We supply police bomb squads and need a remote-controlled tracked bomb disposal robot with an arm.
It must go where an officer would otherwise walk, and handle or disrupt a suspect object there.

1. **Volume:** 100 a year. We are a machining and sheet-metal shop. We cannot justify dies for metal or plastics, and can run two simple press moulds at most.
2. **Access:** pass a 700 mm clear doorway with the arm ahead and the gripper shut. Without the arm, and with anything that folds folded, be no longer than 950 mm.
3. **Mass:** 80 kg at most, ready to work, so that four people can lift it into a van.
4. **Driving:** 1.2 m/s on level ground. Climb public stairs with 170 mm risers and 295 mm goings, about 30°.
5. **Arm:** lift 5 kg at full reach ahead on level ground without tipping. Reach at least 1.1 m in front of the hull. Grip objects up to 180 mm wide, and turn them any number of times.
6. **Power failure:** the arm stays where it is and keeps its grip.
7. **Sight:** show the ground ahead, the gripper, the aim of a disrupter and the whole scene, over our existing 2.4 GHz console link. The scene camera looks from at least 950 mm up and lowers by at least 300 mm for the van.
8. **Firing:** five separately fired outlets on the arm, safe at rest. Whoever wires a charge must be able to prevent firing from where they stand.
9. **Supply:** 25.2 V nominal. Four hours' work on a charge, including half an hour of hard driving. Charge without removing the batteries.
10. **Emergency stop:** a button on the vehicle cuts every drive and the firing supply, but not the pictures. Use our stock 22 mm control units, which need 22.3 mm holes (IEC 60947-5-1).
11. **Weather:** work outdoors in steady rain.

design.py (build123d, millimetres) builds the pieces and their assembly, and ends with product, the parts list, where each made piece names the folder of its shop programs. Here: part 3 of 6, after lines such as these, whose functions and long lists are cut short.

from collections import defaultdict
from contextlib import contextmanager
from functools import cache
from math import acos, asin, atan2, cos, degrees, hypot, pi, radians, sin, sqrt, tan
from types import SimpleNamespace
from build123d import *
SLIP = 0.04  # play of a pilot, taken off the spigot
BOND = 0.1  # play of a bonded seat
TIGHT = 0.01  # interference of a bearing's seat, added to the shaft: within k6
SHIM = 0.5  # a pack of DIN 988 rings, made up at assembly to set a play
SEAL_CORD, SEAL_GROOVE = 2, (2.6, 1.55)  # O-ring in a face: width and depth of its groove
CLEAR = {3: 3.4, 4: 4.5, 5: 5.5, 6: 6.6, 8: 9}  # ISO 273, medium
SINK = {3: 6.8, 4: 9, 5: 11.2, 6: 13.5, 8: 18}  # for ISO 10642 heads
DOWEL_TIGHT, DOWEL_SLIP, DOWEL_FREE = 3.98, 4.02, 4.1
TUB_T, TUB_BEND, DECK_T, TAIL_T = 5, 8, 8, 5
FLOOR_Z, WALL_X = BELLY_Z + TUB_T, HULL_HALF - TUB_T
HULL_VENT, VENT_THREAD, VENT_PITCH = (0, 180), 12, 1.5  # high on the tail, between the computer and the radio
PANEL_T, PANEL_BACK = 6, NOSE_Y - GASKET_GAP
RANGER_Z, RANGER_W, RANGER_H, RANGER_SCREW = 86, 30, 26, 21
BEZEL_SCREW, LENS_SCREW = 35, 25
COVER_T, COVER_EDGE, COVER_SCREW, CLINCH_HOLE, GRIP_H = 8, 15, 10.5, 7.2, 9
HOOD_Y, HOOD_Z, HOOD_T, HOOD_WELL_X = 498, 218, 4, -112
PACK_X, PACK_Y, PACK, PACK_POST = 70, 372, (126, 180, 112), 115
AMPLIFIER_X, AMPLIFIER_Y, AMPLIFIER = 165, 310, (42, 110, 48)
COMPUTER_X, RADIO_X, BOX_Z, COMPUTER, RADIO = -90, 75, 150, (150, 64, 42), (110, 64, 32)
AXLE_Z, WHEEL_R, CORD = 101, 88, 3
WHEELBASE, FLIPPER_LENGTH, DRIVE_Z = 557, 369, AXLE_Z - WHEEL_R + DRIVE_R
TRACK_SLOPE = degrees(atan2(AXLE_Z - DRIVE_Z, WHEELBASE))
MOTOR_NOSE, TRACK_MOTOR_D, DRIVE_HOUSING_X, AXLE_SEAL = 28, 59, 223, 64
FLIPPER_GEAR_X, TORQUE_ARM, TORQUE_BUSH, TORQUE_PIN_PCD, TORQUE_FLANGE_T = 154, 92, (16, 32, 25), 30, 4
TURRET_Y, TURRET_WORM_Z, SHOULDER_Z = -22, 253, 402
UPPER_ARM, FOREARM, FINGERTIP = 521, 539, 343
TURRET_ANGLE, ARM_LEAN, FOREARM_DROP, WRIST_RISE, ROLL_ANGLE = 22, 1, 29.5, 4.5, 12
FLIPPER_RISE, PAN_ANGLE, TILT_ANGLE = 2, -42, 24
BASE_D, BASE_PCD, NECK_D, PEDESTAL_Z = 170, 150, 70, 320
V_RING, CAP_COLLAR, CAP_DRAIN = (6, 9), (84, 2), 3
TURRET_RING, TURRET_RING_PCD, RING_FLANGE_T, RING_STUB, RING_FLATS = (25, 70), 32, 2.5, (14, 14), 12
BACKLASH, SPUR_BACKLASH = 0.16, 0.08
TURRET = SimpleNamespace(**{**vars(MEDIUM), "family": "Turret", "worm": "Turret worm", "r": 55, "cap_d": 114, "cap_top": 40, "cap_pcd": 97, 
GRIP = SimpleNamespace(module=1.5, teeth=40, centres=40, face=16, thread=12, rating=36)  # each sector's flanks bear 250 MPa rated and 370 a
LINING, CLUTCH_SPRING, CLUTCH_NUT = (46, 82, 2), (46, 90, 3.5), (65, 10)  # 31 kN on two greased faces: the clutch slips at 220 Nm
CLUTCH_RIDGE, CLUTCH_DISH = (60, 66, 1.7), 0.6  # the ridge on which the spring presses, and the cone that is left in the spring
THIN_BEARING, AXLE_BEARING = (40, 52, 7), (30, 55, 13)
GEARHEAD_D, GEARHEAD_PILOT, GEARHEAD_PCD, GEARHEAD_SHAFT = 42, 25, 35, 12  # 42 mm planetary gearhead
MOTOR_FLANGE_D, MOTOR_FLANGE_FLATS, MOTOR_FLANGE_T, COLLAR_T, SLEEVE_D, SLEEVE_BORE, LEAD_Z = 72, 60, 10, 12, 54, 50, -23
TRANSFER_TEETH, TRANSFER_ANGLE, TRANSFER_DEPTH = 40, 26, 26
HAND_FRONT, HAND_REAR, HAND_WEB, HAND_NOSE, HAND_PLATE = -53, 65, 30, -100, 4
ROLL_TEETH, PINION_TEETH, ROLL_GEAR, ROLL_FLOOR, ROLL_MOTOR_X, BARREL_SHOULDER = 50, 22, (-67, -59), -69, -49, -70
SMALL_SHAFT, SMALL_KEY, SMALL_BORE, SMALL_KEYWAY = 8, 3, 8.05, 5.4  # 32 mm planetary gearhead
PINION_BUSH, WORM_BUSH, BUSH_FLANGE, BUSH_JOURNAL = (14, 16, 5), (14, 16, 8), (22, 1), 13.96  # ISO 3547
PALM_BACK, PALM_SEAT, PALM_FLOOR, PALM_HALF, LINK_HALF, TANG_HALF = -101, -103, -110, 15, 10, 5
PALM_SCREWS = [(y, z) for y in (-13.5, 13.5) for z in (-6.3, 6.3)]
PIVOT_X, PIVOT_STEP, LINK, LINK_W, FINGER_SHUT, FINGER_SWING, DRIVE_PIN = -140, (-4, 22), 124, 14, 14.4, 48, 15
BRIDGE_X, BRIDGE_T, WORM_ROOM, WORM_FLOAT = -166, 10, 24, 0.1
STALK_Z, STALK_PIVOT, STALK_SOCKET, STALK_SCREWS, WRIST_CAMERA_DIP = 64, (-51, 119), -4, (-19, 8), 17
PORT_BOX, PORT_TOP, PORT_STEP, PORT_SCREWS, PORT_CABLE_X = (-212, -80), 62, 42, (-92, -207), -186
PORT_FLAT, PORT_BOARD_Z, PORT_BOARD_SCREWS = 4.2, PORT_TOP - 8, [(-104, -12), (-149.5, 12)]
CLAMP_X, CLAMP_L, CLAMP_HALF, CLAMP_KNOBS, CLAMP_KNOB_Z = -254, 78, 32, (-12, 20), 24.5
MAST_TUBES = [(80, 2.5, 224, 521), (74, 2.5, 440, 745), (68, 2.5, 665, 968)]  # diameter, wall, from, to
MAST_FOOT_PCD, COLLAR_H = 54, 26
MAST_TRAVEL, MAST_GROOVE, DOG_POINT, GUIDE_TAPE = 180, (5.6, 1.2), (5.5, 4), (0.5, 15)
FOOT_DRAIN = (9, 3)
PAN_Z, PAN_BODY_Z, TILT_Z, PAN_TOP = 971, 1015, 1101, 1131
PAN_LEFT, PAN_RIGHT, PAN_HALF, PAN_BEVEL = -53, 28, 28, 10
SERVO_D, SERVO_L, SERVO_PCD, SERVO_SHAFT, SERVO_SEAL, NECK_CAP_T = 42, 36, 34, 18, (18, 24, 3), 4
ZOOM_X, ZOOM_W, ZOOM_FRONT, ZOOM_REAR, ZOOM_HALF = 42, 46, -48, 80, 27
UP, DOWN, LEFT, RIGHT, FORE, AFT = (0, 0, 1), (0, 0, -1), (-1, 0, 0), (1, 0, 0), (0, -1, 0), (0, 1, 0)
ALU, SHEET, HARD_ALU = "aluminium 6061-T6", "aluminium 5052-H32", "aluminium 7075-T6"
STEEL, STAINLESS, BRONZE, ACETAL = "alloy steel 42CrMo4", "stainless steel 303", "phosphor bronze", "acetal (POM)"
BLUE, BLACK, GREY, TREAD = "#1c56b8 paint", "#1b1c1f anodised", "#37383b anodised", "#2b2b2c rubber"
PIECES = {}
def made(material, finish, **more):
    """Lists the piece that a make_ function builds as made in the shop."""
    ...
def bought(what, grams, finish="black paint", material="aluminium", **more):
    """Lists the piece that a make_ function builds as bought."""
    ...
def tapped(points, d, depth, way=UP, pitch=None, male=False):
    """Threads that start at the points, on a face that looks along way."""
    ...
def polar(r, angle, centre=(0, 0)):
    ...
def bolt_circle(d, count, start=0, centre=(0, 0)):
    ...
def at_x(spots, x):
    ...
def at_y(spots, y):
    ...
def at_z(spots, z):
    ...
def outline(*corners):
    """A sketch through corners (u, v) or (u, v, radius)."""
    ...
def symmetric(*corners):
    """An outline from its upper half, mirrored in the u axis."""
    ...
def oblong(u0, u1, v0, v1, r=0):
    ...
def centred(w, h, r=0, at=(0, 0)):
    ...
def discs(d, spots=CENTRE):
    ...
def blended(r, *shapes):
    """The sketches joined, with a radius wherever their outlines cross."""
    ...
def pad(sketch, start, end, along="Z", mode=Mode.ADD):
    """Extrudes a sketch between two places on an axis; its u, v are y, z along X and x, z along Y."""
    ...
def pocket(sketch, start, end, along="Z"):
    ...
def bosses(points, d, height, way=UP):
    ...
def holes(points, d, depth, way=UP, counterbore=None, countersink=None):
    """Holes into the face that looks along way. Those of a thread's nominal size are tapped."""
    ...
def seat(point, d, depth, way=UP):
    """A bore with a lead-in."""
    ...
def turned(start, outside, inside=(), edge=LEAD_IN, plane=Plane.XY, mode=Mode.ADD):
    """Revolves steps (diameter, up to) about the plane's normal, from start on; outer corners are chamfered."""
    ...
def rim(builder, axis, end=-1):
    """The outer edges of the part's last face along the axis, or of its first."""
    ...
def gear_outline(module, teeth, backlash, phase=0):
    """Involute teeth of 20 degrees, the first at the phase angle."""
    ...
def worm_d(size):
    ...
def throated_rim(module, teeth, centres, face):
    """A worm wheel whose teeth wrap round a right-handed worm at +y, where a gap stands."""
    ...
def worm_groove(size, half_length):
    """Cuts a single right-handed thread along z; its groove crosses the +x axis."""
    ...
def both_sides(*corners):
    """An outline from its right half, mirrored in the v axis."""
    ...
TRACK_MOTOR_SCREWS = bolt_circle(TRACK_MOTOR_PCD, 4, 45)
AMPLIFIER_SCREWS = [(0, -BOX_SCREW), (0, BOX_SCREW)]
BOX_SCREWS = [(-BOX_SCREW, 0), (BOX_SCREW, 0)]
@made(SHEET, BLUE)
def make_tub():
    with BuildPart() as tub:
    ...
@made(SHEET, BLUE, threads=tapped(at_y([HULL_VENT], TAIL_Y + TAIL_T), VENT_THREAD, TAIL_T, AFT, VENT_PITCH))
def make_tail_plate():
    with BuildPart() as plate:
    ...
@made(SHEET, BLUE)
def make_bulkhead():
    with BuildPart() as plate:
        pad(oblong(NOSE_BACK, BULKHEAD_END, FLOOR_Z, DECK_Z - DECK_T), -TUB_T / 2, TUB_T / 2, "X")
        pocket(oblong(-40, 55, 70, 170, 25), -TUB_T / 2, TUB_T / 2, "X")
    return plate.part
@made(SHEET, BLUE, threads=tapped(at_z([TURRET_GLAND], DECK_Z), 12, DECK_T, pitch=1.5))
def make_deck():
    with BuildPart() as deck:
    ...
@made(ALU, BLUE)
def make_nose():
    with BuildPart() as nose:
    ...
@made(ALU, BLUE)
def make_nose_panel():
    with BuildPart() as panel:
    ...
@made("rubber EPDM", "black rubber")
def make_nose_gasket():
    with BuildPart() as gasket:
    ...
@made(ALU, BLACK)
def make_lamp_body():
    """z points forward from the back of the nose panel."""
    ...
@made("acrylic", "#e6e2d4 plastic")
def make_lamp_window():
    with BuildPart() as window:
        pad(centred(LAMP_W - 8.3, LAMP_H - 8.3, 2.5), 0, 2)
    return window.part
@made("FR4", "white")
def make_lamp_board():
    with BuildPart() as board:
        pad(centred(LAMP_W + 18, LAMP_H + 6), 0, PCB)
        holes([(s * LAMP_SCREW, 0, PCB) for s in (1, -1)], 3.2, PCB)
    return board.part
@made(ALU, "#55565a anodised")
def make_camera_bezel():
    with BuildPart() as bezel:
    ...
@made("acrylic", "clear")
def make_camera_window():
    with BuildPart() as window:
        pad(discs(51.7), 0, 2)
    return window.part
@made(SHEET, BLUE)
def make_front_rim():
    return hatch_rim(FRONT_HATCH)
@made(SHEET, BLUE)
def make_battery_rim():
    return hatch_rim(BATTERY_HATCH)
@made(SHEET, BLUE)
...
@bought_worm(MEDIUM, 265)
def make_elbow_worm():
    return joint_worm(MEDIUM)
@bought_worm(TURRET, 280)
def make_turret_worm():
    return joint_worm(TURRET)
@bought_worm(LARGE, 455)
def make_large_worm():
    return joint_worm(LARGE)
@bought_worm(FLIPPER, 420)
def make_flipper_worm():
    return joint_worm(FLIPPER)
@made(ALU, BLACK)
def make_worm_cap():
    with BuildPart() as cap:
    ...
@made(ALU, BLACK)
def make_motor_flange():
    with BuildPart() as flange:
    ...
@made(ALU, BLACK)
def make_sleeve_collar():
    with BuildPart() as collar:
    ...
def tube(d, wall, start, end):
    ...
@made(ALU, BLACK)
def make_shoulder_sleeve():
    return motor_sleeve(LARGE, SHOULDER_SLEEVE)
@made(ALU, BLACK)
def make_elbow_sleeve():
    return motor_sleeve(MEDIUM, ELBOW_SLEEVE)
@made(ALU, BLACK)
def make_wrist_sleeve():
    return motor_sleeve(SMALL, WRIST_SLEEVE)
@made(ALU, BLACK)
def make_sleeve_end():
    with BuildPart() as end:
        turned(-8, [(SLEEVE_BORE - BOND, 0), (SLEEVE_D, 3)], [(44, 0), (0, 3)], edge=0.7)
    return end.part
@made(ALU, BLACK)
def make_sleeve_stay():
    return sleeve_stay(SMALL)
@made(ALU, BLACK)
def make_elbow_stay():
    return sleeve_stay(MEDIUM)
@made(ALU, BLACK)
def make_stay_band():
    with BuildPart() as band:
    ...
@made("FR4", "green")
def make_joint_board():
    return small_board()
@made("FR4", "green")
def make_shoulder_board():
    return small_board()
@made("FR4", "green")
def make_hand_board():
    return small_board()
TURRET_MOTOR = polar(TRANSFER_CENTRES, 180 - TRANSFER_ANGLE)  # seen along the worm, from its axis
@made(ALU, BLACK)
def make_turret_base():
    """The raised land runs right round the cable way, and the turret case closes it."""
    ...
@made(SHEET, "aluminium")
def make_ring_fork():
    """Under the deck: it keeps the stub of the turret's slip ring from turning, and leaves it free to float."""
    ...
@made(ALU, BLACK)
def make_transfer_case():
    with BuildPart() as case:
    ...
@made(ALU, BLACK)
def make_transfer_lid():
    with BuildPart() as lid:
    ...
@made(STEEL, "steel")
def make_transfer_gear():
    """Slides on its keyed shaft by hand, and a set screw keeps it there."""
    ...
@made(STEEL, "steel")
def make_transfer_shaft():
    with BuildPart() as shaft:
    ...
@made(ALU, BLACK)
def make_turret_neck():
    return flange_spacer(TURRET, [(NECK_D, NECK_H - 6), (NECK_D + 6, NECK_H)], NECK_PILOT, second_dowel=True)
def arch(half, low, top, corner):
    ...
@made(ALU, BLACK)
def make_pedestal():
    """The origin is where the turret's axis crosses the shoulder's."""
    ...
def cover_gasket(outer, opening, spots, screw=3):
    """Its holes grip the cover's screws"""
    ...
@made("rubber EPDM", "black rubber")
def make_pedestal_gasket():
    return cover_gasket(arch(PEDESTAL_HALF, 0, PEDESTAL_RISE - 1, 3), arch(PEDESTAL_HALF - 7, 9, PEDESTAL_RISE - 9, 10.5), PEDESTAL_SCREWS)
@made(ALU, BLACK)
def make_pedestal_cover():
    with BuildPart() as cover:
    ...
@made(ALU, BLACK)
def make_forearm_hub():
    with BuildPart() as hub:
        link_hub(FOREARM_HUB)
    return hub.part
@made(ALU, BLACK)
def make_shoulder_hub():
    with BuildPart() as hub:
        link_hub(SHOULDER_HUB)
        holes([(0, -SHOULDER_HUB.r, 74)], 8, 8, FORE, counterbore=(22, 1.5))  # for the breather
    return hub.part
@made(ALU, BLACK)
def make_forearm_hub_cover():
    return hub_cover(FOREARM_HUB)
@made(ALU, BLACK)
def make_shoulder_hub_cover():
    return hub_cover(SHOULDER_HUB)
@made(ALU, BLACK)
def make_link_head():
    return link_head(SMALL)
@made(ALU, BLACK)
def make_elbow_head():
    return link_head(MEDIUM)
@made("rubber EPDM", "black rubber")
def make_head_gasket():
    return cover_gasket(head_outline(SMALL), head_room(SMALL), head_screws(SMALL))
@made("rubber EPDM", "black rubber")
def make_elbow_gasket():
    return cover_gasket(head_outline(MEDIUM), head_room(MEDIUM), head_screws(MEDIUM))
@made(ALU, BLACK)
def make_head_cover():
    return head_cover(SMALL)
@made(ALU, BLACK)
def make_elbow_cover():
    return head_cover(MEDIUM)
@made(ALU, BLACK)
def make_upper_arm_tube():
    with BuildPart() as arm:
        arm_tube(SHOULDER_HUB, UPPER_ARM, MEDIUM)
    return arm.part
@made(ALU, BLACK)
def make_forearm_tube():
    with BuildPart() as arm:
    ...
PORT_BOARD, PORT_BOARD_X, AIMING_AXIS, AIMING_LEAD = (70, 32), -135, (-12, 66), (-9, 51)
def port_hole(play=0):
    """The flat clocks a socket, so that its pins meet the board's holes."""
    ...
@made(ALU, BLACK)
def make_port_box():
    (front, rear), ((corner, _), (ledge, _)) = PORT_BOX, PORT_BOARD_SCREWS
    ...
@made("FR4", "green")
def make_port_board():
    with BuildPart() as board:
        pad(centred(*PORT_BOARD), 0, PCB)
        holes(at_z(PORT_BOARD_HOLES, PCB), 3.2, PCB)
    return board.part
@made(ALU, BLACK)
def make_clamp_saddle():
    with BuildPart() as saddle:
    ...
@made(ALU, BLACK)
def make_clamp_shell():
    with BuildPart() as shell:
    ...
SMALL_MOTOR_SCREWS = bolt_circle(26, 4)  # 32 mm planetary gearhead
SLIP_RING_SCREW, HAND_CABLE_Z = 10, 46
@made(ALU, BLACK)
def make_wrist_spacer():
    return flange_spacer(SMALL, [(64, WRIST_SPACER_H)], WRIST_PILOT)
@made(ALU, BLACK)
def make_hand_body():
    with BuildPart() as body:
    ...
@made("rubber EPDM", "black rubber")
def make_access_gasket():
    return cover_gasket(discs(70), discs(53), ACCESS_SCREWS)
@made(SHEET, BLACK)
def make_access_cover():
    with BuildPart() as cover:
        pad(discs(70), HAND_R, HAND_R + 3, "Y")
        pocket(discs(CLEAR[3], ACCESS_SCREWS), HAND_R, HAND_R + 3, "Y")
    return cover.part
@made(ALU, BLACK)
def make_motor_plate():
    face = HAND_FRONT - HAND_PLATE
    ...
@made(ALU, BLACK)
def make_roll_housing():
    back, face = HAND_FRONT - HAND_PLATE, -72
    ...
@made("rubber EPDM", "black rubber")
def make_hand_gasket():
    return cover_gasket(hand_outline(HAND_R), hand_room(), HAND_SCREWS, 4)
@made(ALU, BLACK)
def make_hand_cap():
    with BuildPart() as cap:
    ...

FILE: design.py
@made(STEEL, "blackened steel")
def make_roll_barrel():
    """Turns in the roll housing, carries the palm and houses the grip motor; z is the hand's x."""
    with BuildPart() as barrel:
        turned(PALM_SEAT, [(THIN_BEARING[0] + TIGHT, -92.85), (37.5, -91), (THIN_BEARING[0] + TIGHT, BARREL_SHOULDER), (43, ROLL_GEAR[0] + 1)])  # groove to DIN 471
        pad(gear_outline(1, ROLL_TEETH, SPUR_BACKLASH), *ROLL_GEAR)
        seat((0, 0, ROLL_GEAR[1]), 33, ROLL_GEAR[1] - PALM_SEAT - 12)
        seat((0, 0, PALM_SEAT), 16, 12, DOWN)
        holes(at_z(SMALL_MOTOR_SCREWS, PALM_SEAT), CLEAR[3], 12, DOWN, counterbore=(6.2, 7))
        holes(at_z(PALM_SCREWS, PALM_SEAT), 4, 10, DOWN)
    return barrel.part


PINION_JOURNALS = [(ROLL_FLOOR - PINION_BUSH[2], ROLL_FLOOR + 0.1), (HAND_FRONT - HAND_PLATE - 0.1, HAND_FRONT - HAND_PLATE + PINION_BUSH[2])]


@made(STEEL, "steel")
def make_roll_pinion():
    """Runs in a bush on each side of its teeth: the gearhead's keyed shaft slides in and brings torque alone."""
    (start, front), (rear, end) = PINION_JOURNALS
    with BuildPart() as pinion:
        turned(start, [(BUSH_JOURNAL, front), (17, rear), (BUSH_JOURNAL, end)], edge=0.3)
        pad(gear_outline(1, PINION_TEETH, SPUR_BACKLASH), *ROLL_GEAR)
        seat((0, 0, end), SMALL_BORE, end - start)
        pocket(oblong(0, SMALL_KEYWAY, -SMALL_KEY / 2, SMALL_KEY / 2), start, end)  # DIN 6885
    return pinion.part


INNER_PIVOT = (PIVOT_X, GRIP.centres)
OUTER_PIVOT = (PIVOT_X + PIVOT_STEP[0], GRIP.centres + PIVOT_STEP[1])
KNUCKLES = [polar(LINK, 180 + FINGER_SHUT, pivot) for pivot in (INNER_PIVOT, OUTER_PIVOT)]
CHEEK = LINK_HALF + 0.2
BRIDGE_SCREWS = [(BRIDGE_X, -9.5), (BRIDGE_X, 9.5)]
PIN_D, PIN_HOLE, PIN_TIGHT, LINK_BUSH = 6, 6.05, 5.97, (8, 4)


@made(HARD_ALU, BLACK)
def make_palm():
    with BuildPart() as palm:
        pad(symmetric((PALM_BACK, 27, 3), (-138, 73, 8), (-156, 71, 8), (-153, 28, 11), (-173, 15, 4)), -PALM_HALF, PALM_HALF)
        chamfer(rim(palm, Axis.Z) + rim(palm, Axis.Z, 0), 1)
        pocket(oblong(-180, PALM_FLOOR, -80, 80), -CHEEK, CHEEK)
        pocket(discs(WORM_ROOM), -180, PALM_FLOOR, "X")  # the cheeks stay closed over the mesh
        holes([(x, s * y, PALM_HALF) for x, y in (INNER_PIVOT, OUTER_PIVOT) for s in (1, -1)], PIN_TIGHT, 2 * PALM_HALF)
        for side in (1, -1):
            holes(at_z(BRIDGE_SCREWS, side * PALM_HALF), CLEAR[4], PALM_HALF, (0, 0, side), countersink=SINK[4])
        holes([(PALM_BACK, 0, 0)], WORM_BUSH[1], 9, RIGHT, counterbore=(40.05, PALM_BACK - PALM_SEAT))
        holes(at_x(PALM_SCREWS, PALM_BACK), CLEAR[4], 9, RIGHT)
    return palm.part


@bought(f"worm shaft with thrust collar, 16MnCr5 case-hardened and ground, {of_set(GRIP)}", 105, "steel", "steel")
def make_grip_worm():
    """A grip pushes its shoulder on the bridge; prying pushes its collar on the flanged bush in the palm."""
    shoulder, collar = BRIDGE_X + BRIDGE_T / 2 + WORM_FLOAT / 2 - PIVOT_X, PALM_FLOOR - SHIM - BUSH_FLANGE[1] - WORM_FLOAT / 2 - PIVOT_X
    with BuildPart() as worm:
        turned(-GRIP.thread, [(worm_d(GRIP) + 2 * GRIP.module, GRIP.thread)], edge=0)
        worm_groove(GRIP, GRIP.thread)
        turned(-30, [(7.95, shoulder), (worm_root(GRIP), 25), (BUSH_FLANGE[0] - 1, collar), (BUSH_JOURNAL, 36)])
        seat((0, 0, 36), SMALL_BORE, 15)
        pocket(oblong(0, SMALL_KEYWAY, -SMALL_KEY / 2, SMALL_KEY / 2), 23, 36)  # DIN 6885
    return worm.part


@made(BRONZE, "bronze")
def make_worm_bridge():
    """Plain bearing for the nose of the grip worm; it takes the thrust of a grip, and plugs the worm's way in."""
    with BuildPart() as bridge:
        pad(blended(2.5, discs(WORM_ROOM - 0.5), centred(28, 2 * CHEEK - SLIP)), BRIDGE_X - BRIDGE_T / 2, BRIDGE_X + BRIDGE_T / 2, "X")
        seat((BRIDGE_X + BRIDGE_T / 2, 0, 0), 8.02, BRIDGE_T, RIGHT)
        holes(at_z(BRIDGE_SCREWS, CHEEK), 4, 2 * CHEEK)
    return bridge.part


def finger_sector(phase):
    """About its pivot, as it stands with the fingers shut: the worm lies toward -y."""
    fan = outline((0, 0), polar(40, -107), polar(44, -66), polar(40, -26))
    tail = Rot(0, 0, FINGER_SHUT) * oblong(-DRIVE_PIN - 6, 0, -6, 6, 4)
    with BuildPart() as sector:
        add(Rot(0, 0, phase) * throated_rim(GRIP.module, GRIP.teeth, GRIP.centres, GRIP.face))
        pad(blended(4.5, discs(26), fan, tail), -GRIP.face, GRIP.face, mode=Mode.INTERSECT)
        for side in (1, -1):
            pocket(discs(46), side * TANG_HALF, side * GRIP.face)
        holes([(0, 0, TANG_HALF)], PIN_HOLE, 2 * TANG_HALF)
        holes([(*polar(DRIVE_PIN, 180 + FINGER_SHUT), TANG_HALF)], DOWEL_TIGHT, 2 * TANG_HALF)
    return sector.part


@bought(f"sector of a throated CuSn12Ni wheel, {of_set(GRIP)}", 105, "#3a3026 bronze", "bronze")
def make_far_sector():
    return finger_sector(0)


@bought(f"sector of a throated CuSn12Ni wheel, cut half a tooth on, {of_set(GRIP)}", 105, "#3a3026 bronze", "bronze")
def make_near_sector():
    """Half a tooth on, as the worm's thread is on that side."""
    return finger_sector(180 / GRIP.teeth)


@made(HARD_ALU, BLACK)
def make_finger_link():
    with BuildPart() as link:
        pad(oblong(-LINK - LINK_W / 2, LINK_W / 2, -LINK_W / 2, LINK_W / 2, LINK_W / 2), -LINK_HALF, LINK_HALF)
        for start, end in ((-DRIVE_PIN - 8, LINK_W), (-LINK - LINK_W, 20 - LINK)):
            pocket(oblong(start, end, -LINK_W, LINK_W), -TANG_HALF - 0.1, TANG_HALF + 0.1)
        holes([(x, 0, LINK_HALF) for x in (0, -LINK)], LINK_BUSH[0], 2 * LINK_HALF)  # ISO 3547 bushes
        holes([(-DRIVE_PIN, 0, LINK_HALF)], DOWEL_TIGHT, 2 * LINK_HALF)
        holes([(-33 - 10 * k, LINK_W / 2, 0) for k in range(7)], 6.5, LINK_W, AFT)
    return link.part


@made(STEEL, "blackened steel")
def make_fingertip():
    (x0, y0), (x1, y1) = KNUCKLES
    jaw = x1 - 10
    with BuildPart() as tip:
        pad(outline((x0 + 8, 0.5, 6), (x1 + 8, y1 + 8, 7), (jaw, y1 + 8, 7), (jaw - 12, 15, 12), (-FINGERTIP, 7, 2), (-FINGERTIP, 0.5)), -LINK_HALF, LINK_HALF)
        for side in (1, -1):
            pocket(oblong(jaw, x0 + 20, -5, 50), side * TANG_HALF, side * LINK_HALF)
        holes(at_z(KNUCKLES, TANG_HALF), PIN_TIGHT, 2 * TANG_HALF)
        pocket(discs(9, [(-FINGERTIP + 6 + 8 * k, -3) for k in range(6)]), -LINK_HALF, LINK_HALF)  # serrations
    return tip.part


def pivot_pin(half):
    with BuildPart() as pin:
        turned(-half - 2.5, [(PIN_D, -half - 0.85), (5, -half - 0.1), (PIN_D, half), (10, half + 1.5)], edge=0.3)  # groove to DIN 6799
    return pin.part


@made(STAINLESS, "stainless steel")
def make_palm_pin():
    return pivot_pin(PALM_HALF)


@made(STAINLESS, "stainless steel")
def make_knuckle_pin():
    return pivot_pin(LINK_HALF)


@made(HARD_ALU, BLACK)
def make_camera_stalk():
    x, z = STALK_PIVOT
    foot = STALK_Z + 8
    with BuildPart() as stalk:
        pad(oblong(-27.8, 13, STALK_Z, foot, 1), -9, 9, "Y")
        pad(blended(3.5, oblong(-27.8, 13, STALK_Z, foot, 1), outline((-17.5, foot - 3), (-7, foot - 3), (x + 3, z), (x - 3, z)), discs(13, [STALK_PIVOT])), 4, 9, "Y")
        holes([(x, 9, z)], 4, 5, AFT)
        holes([(u, -1, foot) for u in STALK_SCREWS], CLEAR[3], 8)
        holes([(STALK_SOCKET, -1, foot)], 8, 8)
    return stalk.part


# ---------------------------------------------------------------- mast and camera head
def key_z(index):
    """Of the key screw in the collar on that tube."""
    return MAST_TUBES[index][3] - COLLAR_H / 4


def mast_groove(index):
    """The key screw of the collar below runs in it: it keeps the tube from turning, and its ends are the stops."""
    width, low = MAST_GROOVE[0], key_z(index - 1)
    return oblong(-width / 2, width / 2, low - width / 2, low + MAST_TRAVEL + width / 2, width / 2)


def mast_tube(index, screws_z=None):
    r = MAST_TUBES[index][0] / 2
    with BuildPart() as mast:
        tube(*MAST_TUBES[index])
        if screws_z:
            pocket(discs(CLEAR[4], [(0, screws_z)]), -50, 50, "Y")
        if index > 0:
            pocket(mast_groove(index), r - MAST_GROOVE[1], r, "Y")
        if index < 2:
            holes([(0, r, key_z(index))], MAST_GROOVE[0], 4, AFT)
    return mast.part


FOOT_SCREW_Z, NECK_SCREW_Z = HOOD_Z + 28, MAST_TUBES[2][3] - 10


@made(ALU, BLACK)
def make_lower_mast():
    return mast_tube(0, FOOT_SCREW_Z)


@made(ALU, BLACK)
def make_middle_mast():
    return mast_tube(1)


@made(ALU, BLACK)
def make_upper_mast():
    return mast_tube(2, NECK_SCREW_Z)


@made(ALU, BLACK)
def make_mast_foot():
    d, wall, start, _ = MAST_TUBES[0]
    with BuildPart() as foot:
        turned(HOOD_Z, [(d, start), (d - 2 * wall - 2 * BOND, HOOD_Z + 40)], [(34, HOOD_Z + 12), (60, HOOD_Z + 40)])
        holes(at_z(MAST_FOOT_SCREWS, HOOD_Z), 6, 12, DOWN)
        pocket(discs(4, [(0, FOOT_SCREW_Z)]), -50, 50, "Y")
        pocket(centred(FOOT_DRAIN[0], d), HOOD_Z, HOOD_Z + FOOT_DRAIN[1])  # the rain that the collars let in runs out over the hood, below the gland
    return foot.part


def collar_screws(index):
    return [(-MAST_TUBES[index][0] / 2 - 8, s * COLLAR_H / 4) for s in (1, -1)]

def mast_collar(index, right):
    """Clamps a mast tube and the next one that slides in it; its key screw pins it to the first."""
    d, inner = MAST_TUBES[index][0], MAST_TUBES[index + 1][0]
    with BuildPart() as collar:
        pad(blended(5.5, discs(d + 8), oblong(-d / 2 - 14, right, -10, 10, 2), both_sides((19, d / 2 - 6), (6, d / 2 + 7, 2))), -COLLAR_H / 2, COLLAR_H / 2)
        seat((0, 0, -COLLAR_H / 2), d, COLLAR_H / 2, DOWN)
        seat((0, 0, COLLAR_H / 2), inner, COLLAR_H / 2)
        pocket(oblong(-d, 0, -2.25, 2.25), -COLLAR_H / 2, COLLAR_H / 2)
        holes(at_y(collar_screws(index), 20), CLEAR[4], 20, AFT, counterbore=(7.5, 10.5))
        holes(at_y(collar_screws(index), 0), 4, 14, AFT)
        holes([(0, d / 2 + 7, -COLLAR_H / 4)], 8, 8, AFT)
    return collar.part


@made(ALU, BLACK)
def make_lower_collar():
    return mast_collar(0, MAST_TUBES[0][0] / 2 + 14)


@made(ALU, BLACK)
def make_upper_collar():
    return mast_collar(1, 0)


SERVO_SCREWS = bolt_circle(SERVO_PCD, 4, 45)
SERVO_LEAD, CORD_POST, CORD_POST_L = (0, 16.5), (0, -18), 70


@made(ALU, BLACK)
def make_mast_neck():
    d, wall, _, end = MAST_TUBES[2]
    with BuildPart() as neck:
        turned(end - 20, [(d - 2 * wall - 2 * BOND, end), (72, end + 4), (69, end + 8), (72, end + 13), (54, PAN_Z + SERVO_L)], [(50, PAN_Z - 5), (13, PAN_Z), (SERVO_D + 0.2, PAN_Z + SERVO_L)], edge=1)
        holes(at_z(SERVO_SCREWS, PAN_Z - 5), CLEAR[3], 5, DOWN)
        holes([(*SERVO_LEAD, PAN_Z - 5)], 9, 5, DOWN)
        holes(at_z([(SLIP_RING_SCREW, 0), (-SLIP_RING_SCREW, 0), CORD_POST], PAN_Z - 5), 3, 5, DOWN)
        pocket(discs(4, [(0, NECK_SCREW_Z)]), -50, 50, "Y")
    return neck.part


@made("rubber EPDM", "black rubber")
def make_neck_gasket():
    return cover_gasket(discs(52), discs(26), SERVO_SCREWS)


@made(ALU, BLACK)
def make_neck_cap():
    """Shuts the pan servo in, and carries the lip seal on its shaft."""
    with BuildPart() as cap:
        turned(0, [(54, NECK_CAP_T)], [(SERVO_SHAFT + 1, NECK_CAP_T - SERVO_SEAL[2]), (SERVO_SEAL[1], NECK_CAP_T)])
        holes(at_z(SERVO_SCREWS, NECK_CAP_T), CLEAR[3], NECK_CAP_T, countersink=SINK[3])
    return cap.part


PAN_LID_SCREWS = [(s * (PAN_HALF - 3), z) for s in (1, -1) for z in (PAN_BODY_Z + 8, PAN_BODY_Z + 50, PAN_TOP - 22)]
TILT_FACE = PAN_RIGHT - 8
ACCESSORY, ACCESSORY_PILOT = (-15, TILT_Z - 26), (25, 1.5)
ACCESSORY_SCREWS = bolt_circle(36, 4, 0, ACCESSORY)


def pan_outline(inset=0, floor=0):
    return both_sides((PAN_HALF - inset, PAN_BODY_Z + floor, 3 + inset), (PAN_HALF - inset, PAN_TOP - inset, 20 - inset))


@made(ALU, BLACK)
def make_pan_body():
    with BuildPart() as body:
        pad(pan_outline(), PAN_LEFT, PAN_RIGHT, "X")
        pad(symmetric((PAN_LEFT - 1, PAN_HALF + 0.5), (PAN_RIGHT - PAN_BEVEL - 0.5, PAN_HALF + 0.5), (PAN_RIGHT + 0.5, PAN_HALF - PAN_BEVEL - 0.5)), PAN_BODY_Z, PAN_TOP, mode=Mode.INTERSECT)
        pocket(pan_outline(6, 12), PAN_LEFT, TILT_FACE, "X")
        seat((0, 0, PAN_BODY_Z), SERVO_SHAFT + 0.02, 12, DOWN)
        holes([(PAN_RIGHT, 0, PAN_BODY_Z + 6)], 5, 20, RIGHT, counterbore=(5.5, 8))
        holes([(PAN_RIGHT, 0, TILT_Z)], SERVO_SHAFT + 1, 8, RIGHT, counterbore=(SERVO_SEAL[1], SERVO_SEAL[2] + 1))
        holes([(PAN_RIGHT, y, TILT_Z + z) for y, z in SERVO_SCREWS], CLEAR[3], 8, RIGHT, counterbore=(6.2, 3.5))
        holes(at_x(PAN_LID_SCREWS, PAN_LEFT), 3, 8, LEFT)
        holes(at_y(ACCESSORY_SCREWS, -PAN_HALF), 4, 6, FORE)  # for a second camera; screws blank them
        holes(at_y([ACCESSORY], -PAN_HALF), *ACCESSORY_PILOT, FORE)  # its pilot
    return body.part


@made("rubber EPDM", "black rubber")
def make_pan_gasket():
    return cover_gasket(pan_outline(), pan_outline(6, 12), PAN_LID_SCREWS)


@made(SHEET, BLACK)
def make_pan_lid():
    with BuildPart() as lid:
        pad(pan_outline(), PAN_LEFT - 3, PAN_LEFT, "X")
        holes(at_x(PAN_LID_SCREWS, PAN_LEFT), CLEAR[3], 3, RIGHT)
    return lid.part


ZOOM_MIDDLE = ZOOM_X + ZOOM_W / 2 + 2
ZOOM_LID_SCREWS = [(y, s * (ZOOM_HALF - 4.5)) for y in (ZOOM_FRONT + 4.5, ZOOM_REAR - 4.5) for s in (1, -1)]
ZOOM_SCREWS = [(ZOOM_MIDDLE, 30), (ZOOM_MIDDLE, 42)]
HEAD_LAMP_SCREWS = [(ZOOM_MIDDLE + s * 17.5, -25) for s in (1, -1)]
HEAD_LAMP_LEAD = (ZOOM_MIDDLE + 5, -10)


def zoom_outline():
    return outline((ZOOM_FRONT, -ZOOM_HALF, 2), (2, -ZOOM_HALF - 19, 3), (18, -ZOOM_HALF, 9), (ZOOM_REAR, -ZOOM_HALF, 2), (ZOOM_REAR, ZOOM_HALF, 2), (ZOOM_FRONT, ZOOM_HALF, 2))


def zoom_room():
    return oblong(ZOOM_FRONT + 6, ZOOM_REAR - 5, 5 - ZOOM_HALF, ZOOM_HALF - 5, 8.5)


@made(ALU, BLACK)
def make_zoom_housing():
    """x is the tilt axis; the camera looks along -y."""
    with BuildPart() as housing:
        pad(zoom_outline(), ZOOM_X, ZOOM_X + ZOOM_W, "X")
        bosses([(ZOOM_X, 0, 0)], 32, ZOOM_X - PAN_RIGHT - 1, LEFT)
        pocket(zoom_room(), ZOOM_X + 3, ZOOM_X + ZOOM_W, "X")
        seat((PAN_RIGHT + 1, 0, 0), SERVO_SHAFT + 0.02, 17, LEFT)
        holes([(PAN_RIGHT + 7, 16, 0)], 5, 8, AFT)
        pocket(centred(38, 42, 4.5, (ZOOM_MIDDLE - 1, -1)), ZOOM_FRONT, ZOOM_FRONT + 4, "Y")  # the window lies 2 mm behind the face
        holes([(ZOOM_MIDDLE, ZOOM_FRONT, -2)], 25, 10, FORE)
        holes(at_x(ZOOM_LID_SCREWS, ZOOM_X + ZOOM_W), 3, 8, RIGHT)
        holes(at_z(ZOOM_SCREWS, -ZOOM_HALF), CLEAR[3], 5, DOWN)
        holes(at_z(HEAD_LAMP_SCREWS, ZOOM_HALF), 3, 5)
        holes(at_z([HEAD_LAMP_LEAD], ZOOM_HALF), 9, 5)
    return housing.part


@made("rubber EPDM", "black rubber")
def make_zoom_gasket():
    return cover_gasket(zoom_outline(), zoom_room(), ZOOM_LID_SCREWS)


@made(SHEET, BLACK)
def make_zoom_lid():
    face = ZOOM_X + ZOOM_W + 3
    with BuildPart() as lid:
        pad(zoom_outline(), face - 3, face, "X")
        holes(at_x(ZOOM_LID_SCREWS, face), CLEAR[3], 3, RIGHT, countersink=SINK[3])
    return lid.part


@made("acrylic", "clear")
def make_zoom_window():
    with BuildPart() as window:
        pad(centred(37.7, 41.7, 4.5, (ZOOM_MIDDLE - 1, -1)), ZOOM_FRONT + 2, ZOOM_FRONT + 4, "Y")
    return window.part


# ---------------------------------------------------------------- standard parts
SCREW_STANDARDS = {"Cap": "ISO4762", "Button": "ISO7380", "Countersunk": "ISO10642", "Set": "ISO4026"}


STANDARD = {}


def standard(name, entry, maker, *sizes):
    """Lists a standard part of these sizes the first time that it is fitted."""
    PIECES[name], STANDARD[name] = entry, maker(*sizes)
    return name


def hexagon(across_flats):
    return outline(*bolt_circle(across_flats / cos(pi / 6), 6))


@cache
def make_screw(kind, d, length):
    with BuildPart() as screw:
        if kind == "Cap":
            top = d
            turned(-length, [(d, 0), ({3: 5.5, 4: 7, 5: 8.5, 6: 10, 8: 13}[d], top)], edge=0.1 * d)
        elif kind == "Set":
            top = 0
            turned(-length, [(d, top)], edge=0.1 * d)
        else:
            r, top = ({3: 2.85, 4: 3.8, 5: 4.75, 6: 5.25}[d], 0.55 * d) if kind == "Button" else (1.12 * d, 0)
            head = [(d / 2, 0), (r, 0), (r, 0.1 * d), (0.8 * r, 0.36 * d), (0.45 * r, top)] if top else [(d / 2, d / 2 - r), (r, 0)]
            revolve(Plane.XZ * outline((0, -length), (0.4 * d, -length), (d / 2, 0.1 * d - length), *head, (0, top)), Axis.Z)
        pocket(hexagon({"Cap": 0.8, "Set": 0.5}.get(kind, 0.62) * d), top - 0.4 * d, top)
    return screw.part


@cache
def make_ring(bore, d, width):
    with BuildPart() as ring:
        turned(0, [(d, width)], [(bore, width)] if bore else (), edge=0.3)
    return ring.part


@cache
def make_sleeve(bore, wall, length):
    with BuildPart() as sleeve:
        tube(bore + 2 * wall, wall, 0, length)
    return sleeve.part


@cache
def make_lip_seal(bore, d, width):
    with BuildPart() as seal:
        turned(0, [(d, width)], [(bore, 1.2), (d - 3, width)], edge=0.3)
    return seal.part


@cache
def make_o_ring(bore, cord):
    with BuildPart() as ring:
        Torus((bore + cord) / 2, cord / 2)
    return ring.part


@cache
def make_key(width, height, length, form):
    with BuildPart() as key:
        pad(centred(width + 0.02, length, width / 2 if form == "A" else 0), 0, height, "X")  # tight in the shaft's keyway
    return key.part


@cache
def make_lock_nut(thread, d, width):
    with BuildPart() as nut:
        turned(-width, [(d, 0)], [(thread, 0)])
        for angle in range(0, 360, 90):
            pocket(Rot(0, 0, angle) * centred(4, 5, 0, (d / 2, 0)), -width, 0)
    return nut.part


@cache
def make_nut(thread, across_flats, height):
    with BuildPart() as nut:
        pad(hexagon(across_flats), 0, height)
        pocket(discs(thread), 0, height)
    return nut.part


@cache
def make_standoff(thread, across_flats, height, stud):
    with BuildPart() as standoff:
        pad(hexagon(across_flats), 0, height)
        pad(discs(thread), -stud, 0)
        holes([(0, 0, height)], thread, 2.5 * thread)
    return standoff.part


@cache
def make_clip(groove, d, thickness, gap):
    with BuildPart() as clip:
        turned(0, [(d, thickness)], [(groove, thickness)], edge=0)
        pocket(oblong(0, d, -gap / 2, gap / 2), 0, thickness)
    return clip.part


@cache
def make_magnet_ring(bore, d, hub):
    with BuildPart() as ring:
        turned(0, [(d, 8), (bore + 6, 8 + hub)], [(bore + 0.05, 8 + hub)])
    return ring.part


@cache
def make_output_shaft(d, length, key, key_from, key_to):
    """The turning part of a gearmotor whose face is z = 0, with its key."""
    with BuildPart() as shaft:
        turned(-length, [(d, 2), (d + 4, 8)])
        pad(oblong(-key / 2, key / 2, -key_to, -key_from, key / 2), 0, d / 2 + 0.375 * key, "X")
    return shaft.part


# ---------------------------------------------------------------- bought units
GEARHEAD_THREADS = tapped(at_z(GEARHEAD_SCREWS, 0), 4, 9, DOWN)
SMALL_MOTOR_THREADS = tapped(at_z(SMALL_MOTOR_SCREWS, 0), 3, 6, DOWN)
MOTOR_LEAD_Z, SMALL_MOTOR_L, TRACK_MOTOR_L = 60, 76, 158


def gearmotor(steps, pilot, shaft, spots, thread):
    """Face at z = 0, body toward +z."""
    turned(-2, [(pilot - SLIP, 0), *steps], [(shaft + 0.1, 2), (shaft + 4.2, 8), (0, steps[-1][1])], edge=0.7)
    holes(at_z(spots, 0), thread, 3 * thread - 3, DOWN)


def sleeved_gearmotor(length):
    with BuildPart() as motor:
        gearmotor([(GEARHEAD_D, 56), (40, 58), (GEARHEAD_D, length - 30), (38, length)], GEARHEAD_PILOT, GEARHEAD_SHAFT, GEARHEAD_SCREWS, 4)
        pad(oblong(-3, 3, LEAD_Z - 1.7, -18), MOTOR_LEAD_Z, MOTOR_LEAD_Z + 12)
    return motor.part


@bought("brushless motor 24 V 200 W with 43:1 planetary gearhead, CAN driver, Hall sensors and spring brake", 1250, threads=GEARHEAD_THREADS)
def make_shoulder_motor():
    return sleeved_gearmotor(225)


@bought("brushless motor 24 V 150 W with 43:1 planetary gearhead, CAN driver, Hall sensors and spring brake", 980, threads=GEARHEAD_THREADS)
def make_elbow_motor():
    return sleeved_gearmotor(180)


@bought("brushless motor 24 V 80 W with 26:1 planetary gearhead, CAN driver, Hall sensors and spring brake", 700, threads=GEARHEAD_THREADS)
def make_wrist_motor():
    return sleeved_gearmotor(165)


TURRET_MOTOR_LEAD = (31, 0, 22)


@bought("brushless motor 24 V 120 W IP67 with 26:1 planetary gearhead, CAN driver, Hall sensors and spring brake", 1050, BLACK, threads=GEARHEAD_THREADS)
def make_turret_motor():
    with BuildPart() as motor:
        gearmotor([(52, 40), (56, 48), (52, 168)], GEARHEAD_PILOT, GEARHEAD_SHAFT, GEARHEAD_SCREWS, 4)
        bosses([TURRET_MOTOR_LEAD], 10, 8, LEFT)
    return motor.part


@bought("flat brushless motor 24 V 200 W with 26:1 planetary gearhead, CAN driver, Hall sensors and spring brake", 990, threads=GEARHEAD_THREADS)
def make_flipper_motor():
    with BuildPart() as motor:
        gearmotor([(GEARHEAD_D, 44), (54, 104)], GEARHEAD_PILOT, GEARHEAD_SHAFT, GEARHEAD_SCREWS, 4)
    return motor.part


ROLL_MOTOR_L, ROLL_LEAD, GRIP_SOCKET = 76, (0, 7), (0, 10.5)


def small_gearmotor(*tail):
    with BuildPart() as motor:
        gearmotor([(32, 34), (30, 36), *tail], 16, SMALL_SHAFT, SMALL_MOTOR_SCREWS, 3)
    return motor.part


@bought("brushless motor 24 V 40 W with 132:1 planetary gearhead, CAN driver, multi-turn absolute encoder and spring brake of 0.1 Nm", 300, threads=SMALL_MOTOR_THREADS)
def make_roll_motor():
    return small_gearmotor((32, ROLL_MOTOR_L))


@bought("brushless motor 24 V 30 W with 86:1 planetary gearhead, CAN driver, encoder, current limit, spring brake of 0.1 Nm and JST PH socket", 300, threads=SMALL_MOTOR_THREADS)
def make_grip_motor():
    return small_gearmotor((32, SMALL_MOTOR_L), (7.8, SMALL_MOTOR_L + 5))


@bought("rubber-metal bush 16 x 32 x 25", 60, "steel", "steel")
def make_torque_bush():
    return make_ring(*TORQUE_BUSH)


@bought("set screw with dog point ISO 4028 M8x10", 3, "black stainless steel", "stainless steel", threads=tapped([(0, 0, 6)], 8, 6, male=True))
def make_key_screw():
    with BuildPart() as screw:
        turned(-DOG_POINT[1], [(DOG_POINT[0], 0), (8, 6)], edge=0.2)
        pocket(hexagon(4), 3, 6)
    return screw.part


@bought("disc spring DIN 2093 B 90, 90 x 46 x 3.5, free height 6, pressed to 4.1", 129, "blackened steel", "spring steel")
def make_clutch_spring():
    inner, outer, thick = CLUTCH_SPRING[0] / 2, CLUTCH_SPRING[1] / 2, CLUTCH_SPRING[2]
    height = thick + CLUTCH_DISH
    with BuildPart() as spring:
        revolve(Plane.XZ * outline((inner, 0), (inner + 2, 0), (outer, CLUTCH_DISH), (outer, height), (outer - 2, height), (inner, thick)), Axis.Z)
    return spring.part


TRACK_MOTOR = "brushless motor 24 V 400 W with 25:1 planetary gearhead, Hall sensors and spring brake"


@bought(TRACK_MOTOR, 2200, threads=tapped(at_z(TRACK_MOTOR_SCREWS, WALL_X), 5, 14))
def make_track_motor():
    with BuildPart() as motor:
        turned(WALL_X - TRACK_MOTOR_L, [(52, WALL_X - 135), (62, WALL_X - 55), (TRACK_MOTOR_D, WALL_X), (MOTOR_NOSE - SLIP, 202.5)], [(0, WALL_X - 8), (24.2, 202.5)])
        holes(at_z(TRACK_MOTOR_SCREWS, WALL_X), 5, 14)
    return motor.part


@bought(TRACK_MOTOR, 180, "steel", "steel", threads=tapped([(0, 0, 257)], 8, 20))
def make_track_motor_shaft():
    with BuildPart() as shaft:
        turned(WALL_X - 8, [(24, 203), (20, 257)], [(0, 237), (8, 257)])
        pocket(centred(6, 25, 3, (0, 242.5)), 6.5, 11, "X")
    return shaft.part


@bought("O-ring 65 x 2 NBR, laid in an oblong groove", 0.8, "black rubber", "rubber NBR")
def make_drive_seal():
    path = drive_seal_line().wire()
    with BuildPart() as seal:
        sweep(Plane(path @ 0, z_dir=path % 0) * discs(SEAL_CORD), path)
    return seal.part


SERVO = "hollow-shaft servo actuator 24 V 5 W, 2 Nm, with strain wave gear, absolute encoder and CAN driver"


@bought(SERVO, 150, threads=tapped(at_z(SERVO_SCREWS, 0), 3, 7, DOWN) + tapped(at_z(SERVO_SCREWS, SERVO_L), 3, 7))
def make_servo_case():
    with BuildPart() as case:
        turned(0, [(SERVO_D, SERVO_L)], [(SERVO_SHAFT + 0.1, SERVO_L)])
        holes(at_z(SERVO_SCREWS, 0), 3, 7, DOWN)
        holes(at_z(SERVO_SCREWS, SERVO_L), 3, 7)
    return case.part


@bought(SERVO, 40, "blackened steel", "steel")
def make_servo_output():
    with BuildPart() as output:
        turned(1, [(SERVO_SHAFT, 57)], [(13.5, 12), (8.1, 57)])
        pocket(oblong(SERVO_SHAFT / 2 - 0.5, 12, -9, 9), 42, 57)
    return output.part


SLIP_RING = "capsule slip ring, 12 ways of 2 A"


@bought(SLIP_RING, 12, "black plastic", "ABS")
def make_slip_ring_stator():
    with BuildPart() as stator:
        turned(-2, [(27, 0), (12.5, 16)], [(0, 10), (7.9, 16)], edge=0.3)
        holes([(s * SLIP_RING_SCREW, 0, 0) for s in (1, -1)], CLEAR[3], 2)
    return stator.part


@bought(SLIP_RING, 3, "black plastic", "ABS")
def make_slip_ring_rotor():
    with BuildPart() as rotor:
        turned(10, [(7.8, 21)], edge=0.3)
    return rotor.part


POWER_RING = "capsule slip ring 25 mm, 2 ways of 30 A, 4 of 2 A and two 75 ohm video lines"


@bought(POWER_RING, 70, "black paint")
def make_turret_ring_case():
    with BuildPart() as case:
        turned(-RING_FLANGE_T, [(TURRET.shaft, 0), TURRET_RING], [(RING_STUB[0] + 0.2, 20), (0, TURRET_RING[1])], edge=0.3)
        holes(at_z(TURRET_RING_SCREWS, -RING_FLANGE_T), CLEAR[3], RING_FLANGE_T, DOWN, countersink=SINK[3])
    return case.part


@bought(POWER_RING, 15, "black paint")
def make_turret_ring_stub():
    with BuildPart() as stub:
        turned(-RING_STUB[1], [(RING_STUB[0], 20)], edge=1.5)
        pocket(centred(20, 20) - centred(20, RING_FLATS), -RING_STUB[1], -RING_FLANGE_T)
    return stub.part


@bought("V-ring V-70A NBR, fitted width 9", 11, "black rubber", "rubber NBR")
def make_neck_seal():
    """Free, it is 63 inside and 11 wide; it is drawn 1 into the neck that stretches it and into the cap that bends its lip"""
    r, (lip, width) = NECK_D / 2, V_RING
    with BuildPart() as seal:
        revolve(Plane.XZ * outline((r - 1, 3), (r + lip - 1, -1), (r + lip, -1), (r + lip, 0.6), (r + 2, 3.4), (r + lip, 3.4), (r + lip - 1, width), (r - 1, width)), Axis.Z)
    return seal.part


@bought("PTFE-lined flanged bush ISO 3547 14 x 16 x 8", 4, "bronze", "bronze")
def make_worm_bush():
    with BuildPart() as bush:
        turned(-BUSH_FLANGE[1], [(BUSH_FLANGE[0], 0), (WORM_BUSH[1] + 0.04, WORM_BUSH[2] - BUSH_FLANGE[1])], [(WORM_BUSH[0] + 0.02, WORM_BUSH[2] - BUSH_FLANGE[1])], edge=0.3)
    return bush.part


@bought("blind self-clinching standoff M4 x 8 (type BSOS), for a 7.2 hole", 2, "stainless steel", "stainless steel", threads=tapped([(0, 0, DECK_T)], 4, 5.5))
def make_blind_nut():
    """Its closed head lies flush in the deck's underside."""
    with BuildPart() as nut:
        turned(0, [(CLINCH_HOLE + 0.05, DECK_T)], [(0, DECK_T - 5.5), (4, DECK_T)], edge=0)
    return nut.part


@bought("silicone tube 7 x 10, cut to 32", 1.3, "#d9d6cf rubber", "silicone")
def make_slip_ring_coupling():
    """Pushed on the grip motor's tail and on the slip ring's rotor, it turns the rotor without a side load. The rotor's lead leaves by a punched slot."""
    with BuildPart() as coupling:
        tube(10, 1.5, PALM_SEAT + 12 + SMALL_MOTOR_L, HAND_WEB - 13)
        pocket(oblong(-2.5, 2.5, -7, 9, 2.5), 0, 6, "Y")
    return coupling.part

@bought("lithium-ion pack 25.2 V 20 Ah with 50 A management board, thermistor, handle and XT90 socket", 4300, "#23262b plastic", "ABS")
def make_battery_pack():
    with BuildPart() as pack:
        pad(centred(*PACK[:2], 6), 0, PACK[2])
        chamfer(rim(pack, Axis.Z), 2)
        pad(centred(25, 14, 2, (0, 92)), -PACK[1] / 2 - 3, -PACK[1] / 2, "Y")
        pad(centred(104, 56, 10, (0, PACK[2])) - centred(92, 44, 5, (0, PACK[2])), 22, 36, "Y")
    return pack.part


@bought("hexagon spacer M6 x 115, tapped at both ends", 25, "aluminium", threads=tapped([(0, 0, 0)], 6, 15, DOWN) + tapped([(0, 0, PACK_POST)], 6, 15))
def make_pack_post():
    with BuildPart() as post:
        pad(hexagon(10), 0, PACK_POST)
        holes([(0, 0, 0)], 6, 15, DOWN)
        holes([(0, 0, PACK_POST)], 6, 15)
    return post.part


@bought("self-adhesive foam pad 60 x 30 x 4.5", 1.5, "black rubber", "foam")
def make_pack_pad():
    with BuildPart() as foam:
        pad(centred(60, 30, 2), -4.5, 0)
    return foam.part


AMPLIFIER_SOCKETS = {"supply": (0, -42, 23, 12), "can": (0, -14, 10, 6), "sensors": (0, 14, 22, 8), "phases": (0, 40, 23, 11)}
COMPUTER_SOCKETS = {"mast": (-40, -14, 13, 8), "bus": (0, -14, 25, 8), "network": (50, 0, 17, 16)}
RADIO_SOCKETS = {"network": (-30, 0, 17, 16), "aerial": (44, -14, 7, 7)}


def electronics_box(size, spots, sockets):
    with BuildPart() as box:
        pad(centred(*size[:2], 3), 0, size[2])
        for x, y, w, h in sockets.values():
            pad(centred(w, h, 1, (x, y)), size[2], size[2] + 4)
        holes(at_z(spots, 0), 4, 8, DOWN)
    return box.part


@bought("brushless servo amplifier 24 V 30 A, 60 A peak, with CAN and brake output", 260, "#8c1f1f paint", threads=tapped(at_z(AMPLIFIER_SCREWS, 0), 4, 8, DOWN))
def make_track_amplifier():
    return electronics_box(AMPLIFIER, AMPLIFIER_SCREWS, AMPLIFIER_SOCKETS)


@bought("embedded computer 12 V 10 W with CAN, inertial sensor and four video inputs", 420, "aluminium", threads=tapped(at_z(BOX_SCREWS, 0), 4, 8, DOWN))
def make_computer():
    return electronics_box(COMPUTER, BOX_SCREWS, COMPUTER_SOCKETS)


@bought("mesh radio 12 V 6 W, powered over Ethernet", 240, "#4b5240 paint", threads=tapped(at_z(BOX_SCREWS, 0), 4, 8, DOWN))
def make_radio():
    return electronics_box(RADIO, BOX_SCREWS, RADIO_SOCKETS)


@bought("wide-angle board camera 12 V 1 W", 45, "black plastic", "ABS")
def make_nose_camera():
    with BuildPart() as camera:
        turned(-26, [(36, -9), (58, -6), (40, -3), (24, 0), (14, 1.5)])
        holes([(0, s * LENS_SCREW, -6) for s in (1, -1)], CLEAR[3], 3)
    return camera.part


@bought("time-of-flight range sensor 12 V with CAN, sealed window", 20, "#3c3d42 plastic", "PC")
def make_range_sensor():
    with BuildPart() as sensor:
        pad(centred(RANGER_W - 0.3, RANGER_H - 0.3, 3.5), -12, PANEL_T)
        pad(centred(2 * RANGER_SCREW + 9, RANGER_H + 2, 3), -3, 0)
        holes([(s * RANGER_SCREW, 0, 0) for s in (1, -1)], CLEAR[3], 3)
    return sensor.part


@bought("waterproof loudspeaker 20 mm 8 ohm 1 W", 6, "black plastic", "ABS")
def make_speaker():
    with BuildPart() as speaker:
        turned(-8, [(13, -4), (21, 0)], [(0, -1.5), (17, 0)], edge=0.3)
    return speaker.part


@bought("emergency stop button 22 mm, two normally closed contacts 24 V 3 A", 45, "#d8281c plastic", "PA6", threads=tapped([(0, 0, 0)], 22, 14, pitch=1, male=True))
def make_stop_button():
    with BuildPart() as button:
        turned(-34, [(20, -14), (22, 0), (29, 3), (18, 7), (34, 23)])
        fillet(rim(button, Axis.Z), 0.6)
        pocket(discs(5, bolt_circle(36, 10)), 7, 23)
    return button.part


@bought("rotary main switch 22 mm, 24 V 5 A", 50, "#45452f plastic", "PA6", threads=tapped([(0, 0, 0)], 22, 14, pitch=1, male=True))
def make_main_switch():
    with BuildPart() as switch:
        turned(-34, [(20, -14), (22, 0), (33, 11), (12, 14), (6, 17)])
        pocket(discs(4, bolt_circle(35, 12)), 2, 11)
    return switch.part


@bought("sealed toggle switch 12 mm, 24 V 5 A", 20, "blackened steel", "steel", threads=tapped([(0, 0, 0)], 12, 12, pitch=0.75, male=True))
def make_lamp_switch():
    with BuildPart() as switch:
        turned(-26, [(11, -12), (12, 0), (16, 2), (4, 16)])
    return switch.part


@bought("sprung antenna mount with SMA socket", 90, "stainless steel", "stainless steel",
        threads=tapped([(0, 0, 0)], 16, 22, pitch=1, male=True) + tapped([(0, 0, 72)], 8, 10, male=True))
def make_antenna_mount():
    with BuildPart() as mount:
        turned(-28, [(6.4, -22), (16, 0), (18, 62), (8, 72)])
        revolve(Plane.XZ * outline((0, 0), (17, 0), (17, 2), (9, 8), (0, 8)), Axis.Z)
    return mount.part


@bought("omnidirectional rod antenna 2.4 GHz", 110, "black plastic", "ABS", threads=tapped([(0, 0, 62)], 8, 12, DOWN))
def make_antenna():
    with BuildPart() as antenna:
        turned(62, [(16, 384), (22, 397)], [(8, 74), (0, 397)], edge=1.2)
    return antenna.part


@bought("sealed two-pole charging socket M16 with cap, 30 V 10 A", 25, "nickel", "brass", threads=tapped([(0, 0, 0)], 16, 10, pitch=1, male=True))
def make_charge_socket():
    with BuildPart() as socket:
        turned(-16, [(14, -10), (16, 0), (22, 2), (19, 9)])
    return socket.part


@bought("pressure vent M8", 8, "black plastic", "PA6", threads=tapped([(0, 0, 0)], 8, 5, male=True))
def make_breather():
    with BuildPart() as vent:
        turned(-5, [(8, 0), (21, 2), (26, 11), (9, 21)], edge=0.7)
    return vent.part


@bought("membrane pressure vent M12x1.5, IP68, with O-ring, 4 litres a minute at 70 mbar", 3, "black plastic", "PA6",
        threads=tapped([(0, 0, 0)], VENT_THREAD, 10, pitch=VENT_PITCH, male=True))
def make_hull_vent():
    with BuildPart() as vent:
        turned(-10, [(VENT_THREAD, 0), (15, 8)], edge=1)
        pad(hexagon(16), 0, 4)
    return vent.part


@bought("cable gland M12, IP68, with O-ring, for 3 to 6.5 mm", 6, "black plastic", "PA6", threads=tapped([(0, 0, 0)], 12, 8, pitch=1.5, male=True))
def make_gland():
    with BuildPart() as gland:
        turned(-8, [(12, 0), (14, 12)], edge=1)
        pad(hexagon(16), 0, 4)
        pocket(discs(5), -8, 12)
    return gland.part


@bought("adhesive cable tie mount 13 x 13", 0.5, "white plastic", "PA6")
def make_tie_mount():
    with BuildPart() as mount:
        pad(centred(13, 13, 1), 0, 1)
        pad(centred(8, 6), 1, 3.5)
        pocket(centred(3.5, 6), 1, 2.5)
    return mount.part


@bought("two-pole accessory socket M10, IP67, with flat, flange seal and cap, 30 V 2 A", 12, "nickel", "brass", threads=tapped([(0, 0, 0)], 10, 8, pitch=0.75, male=True))
def make_port_socket():
    with BuildPart() as socket:
        turned(0, [(12.5, 2), (8.5, 15), (11, 24)])
        pad(port_hole(), PORT_BOARD_Z - PORT_TOP, 0)
    return socket.part


@bought("ball knob 22 with M5 stud", 12, "black plastic", "bakelite", threads=tapped([(0, 0, 10)], 5, 10, male=True))
def make_clamp_knob():
    with BuildPart() as knob:
        revolve(Plane.XZ * outline((0, 0), (2.5, 0), (2.5, 10), (11, 10, 6), (11, 28, 9), (0, 28)), Axis.Z)
    return knob.part


@bought("aiming camera 12 V 2 W with sun hood and rail foot", 190, BLACK)
def make_aiming_camera():
    with BuildPart() as camera:
        turned(-295, [(56, -270), (46, -262), (42, -205), (44, -184)], [(46, -287), (26, -284), (0, -184)], edge=1.5, plane=Plane((0, *AIMING_AXIS), z_dir=RIGHT))
        pad(oblong(CLAMP_X - 22, CLAMP_X + 32, -24.9, -15), 19, AIMING_AXIS[1])
        bosses([(-195, *AIMING_AXIS)], 13, 30, FORE)
        bosses([(-195, *AIMING_AXIS)], 16, 25, FORE)
    return camera.part


@bought("bullet camera 12 V 1 W with pivot lug", 45, BLACK)
def make_wrist_camera():
    with BuildPart() as camera:
        turned(-64, [(19, -8)], [(15, -61), (0, -8)], plane=Plane((0, -1, 0), z_dir=RIGHT))
        pad(outline((-10, -6), (6, -6, 6), (6, 6, 6), (-10, 6)), 1, 4, "Y")
        holes([(0, 4, 0)], CLEAR[4], 3, AFT)
    return camera.part


PANEL_SOCKET_THREADS = tapped([(0, 0, 0)], 8, 7, male=True) + tapped([(0, 0, 10)], 8, 6, pitch=1, male=True)


def panel_socket():
    with BuildPart() as socket:
        turned(-7, [(8, 10)])
        pad(hexagon(10), 0, 4)
    return socket.part


@bought("panel socket M8, 3 poles", 6, "nickel", "brass", threads=PANEL_SOCKET_THREADS)
def make_camera_socket():
    return panel_socket()


@bought("panel socket M8, 4 poles of 3 A, IP67, with leads", 6, "nickel", "brass", threads=PANEL_SOCKET_THREADS)
def make_safety_socket():
    return panel_socket()


@bought("shorting plug M8, 4 poles", 7, "nickel", "brass", threads=tapped([(0, 0, 4)], 8, 6.5, DOWN, 1))
def make_safety_plug():
    """The firing supply passes through it: whoever wires a charge takes it along."""
    with BuildPart() as plug:
        turned(4, [(12, 12), (9, 15)], [(8, 10.5), (0, 15)], edge=0.3)
    return plug.part


@bought("cable plug M8, 3 poles", 6, "nickel", "brass", threads=tapped([(0, 0, 4)], 8, 6.5, DOWN, 1))
def make_camera_plug():
    with BuildPart() as plug:
        turned(4, [(10, 13), (6, 19)], [(8, 10.5), (0, 19)], edge=0.3)
    return plug.part


@bought("zoom block camera 22x, 12 V 4 W with CAN and lamp output", 160, "steel", threads=tapped(at_z(ZOOM_SCREWS, 5 - ZOOM_HALF), 3, 6, DOWN))
def make_zoom_camera():
    with BuildPart() as camera:
        pad(centred(36, 38, 2, (ZOOM_MIDDLE, -3)), ZOOM_FRONT + 15, 48, "Y")
        bosses([(ZOOM_MIDDLE, ZOOM_FRONT + 15, -2)], 24, 8, FORE)
        holes(at_z(ZOOM_SCREWS, 5 - ZOOM_HALF), 3, 6, DOWN)
    return camera.part


@bought("LED spot lamp 12 V 3 W", 60, BLACK)
def make_head_lamp():
    with BuildPart() as lamp:
        pad(Pos(ZOOM_MIDDLE, ZOOM_HALF) * arch(14, 0, 40, 0), ZOOM_FRONT + 2, -2, "Y")
        pad(centred(42, 10, 4, (ZOOM_MIDDLE, HEAD_LAMP_SCREWS[0][1])), ZOOM_HALF, ZOOM_HALF + 3)
        holes([(ZOOM_MIDDLE, ZOOM_FRONT + 2, ZOOM_HALF + 26)], 21, 3, FORE)
        holes(at_z(HEAD_LAMP_SCREWS, ZOOM_HALF + 3), CLEAR[3], 3)
    return lamp.part


@bought("LED spot lamp 12 V 3 W", 2, "chrome", "acrylic")
def make_head_lamp_lens():
    with BuildPart() as lens:
        bosses([(ZOOM_MIDDLE, ZOOM_FRONT + 5, ZOOM_HALF + 26)], 21, 2.5, FORE)
    return lens.part


# ---------------------------------------------------------------- frames
def frame(origin, z_dir, x_dir=None):
    return Plane(origin, x_dir=x_dir, z_dir=z_dir).location


def point(place, p=(0, 0, 0)):
    return [round(v, 4) for v in (place * Pos(*p)).position]


def direction(place, way=UP):
    return [round(v, 6) for v in (place * Pos(*way)).position - place.position]


def worm_frame(joint, size, x=0):
    return joint * frame((x, size.centres, 0), RIGHT, AFT)


def meshing(teeth, phase, toward, mate):
    """The angle at which a mate of so many teeth, lying toward that side, meshes."""
    return toward + 180 + 180 / mate - (phase - toward) * teeth / mate


def tube_z(hub):
    return (hub.low + hub.high) / 2


HULL = Location()
SIDES = {"right": 1, "left": -1}
FRONT_AXLE = {side: frame((0, 0, AXLE_Z), (s, 0, 0), AFT) for side, s in SIDES.items()}
REAR_AXLE = {side: frame((0, WHEELBASE, DRIVE_Z), (s, 0, 0), AFT) for side, s in SIDES.items()}
TRACK_RUN = {side: FRONT_AXLE[side] * Rot(0, 0, -s * TRACK_SLOPE) for side, s in SIDES.items()}
FLIPPER_ARM = {side: FRONT_AXLE[side] * Rot(0, 0, s * FLIPPER_RISE) for side, s in SIDES.items()}
FLIPPER_JOINT = FRONT_AXLE["right"] * Pos(0, 0, FLIPPER_GEAR_X)
TURRET_JOINT = frame((0, TURRET_Y, TURRET_WORM_Z), UP, AFT)
TRANSFER = worm_frame(TURRET_JOINT, TURRET, TURRET.r)
TURRET_DRIVE = TRANSFER * Pos(*TURRET_MOTOR, TRANSFER_DEPTH + 6)
SHOULDER = Pos(0, TURRET_Y, SHOULDER_Z) * Rot(0, 0, TURRET_ANGLE)
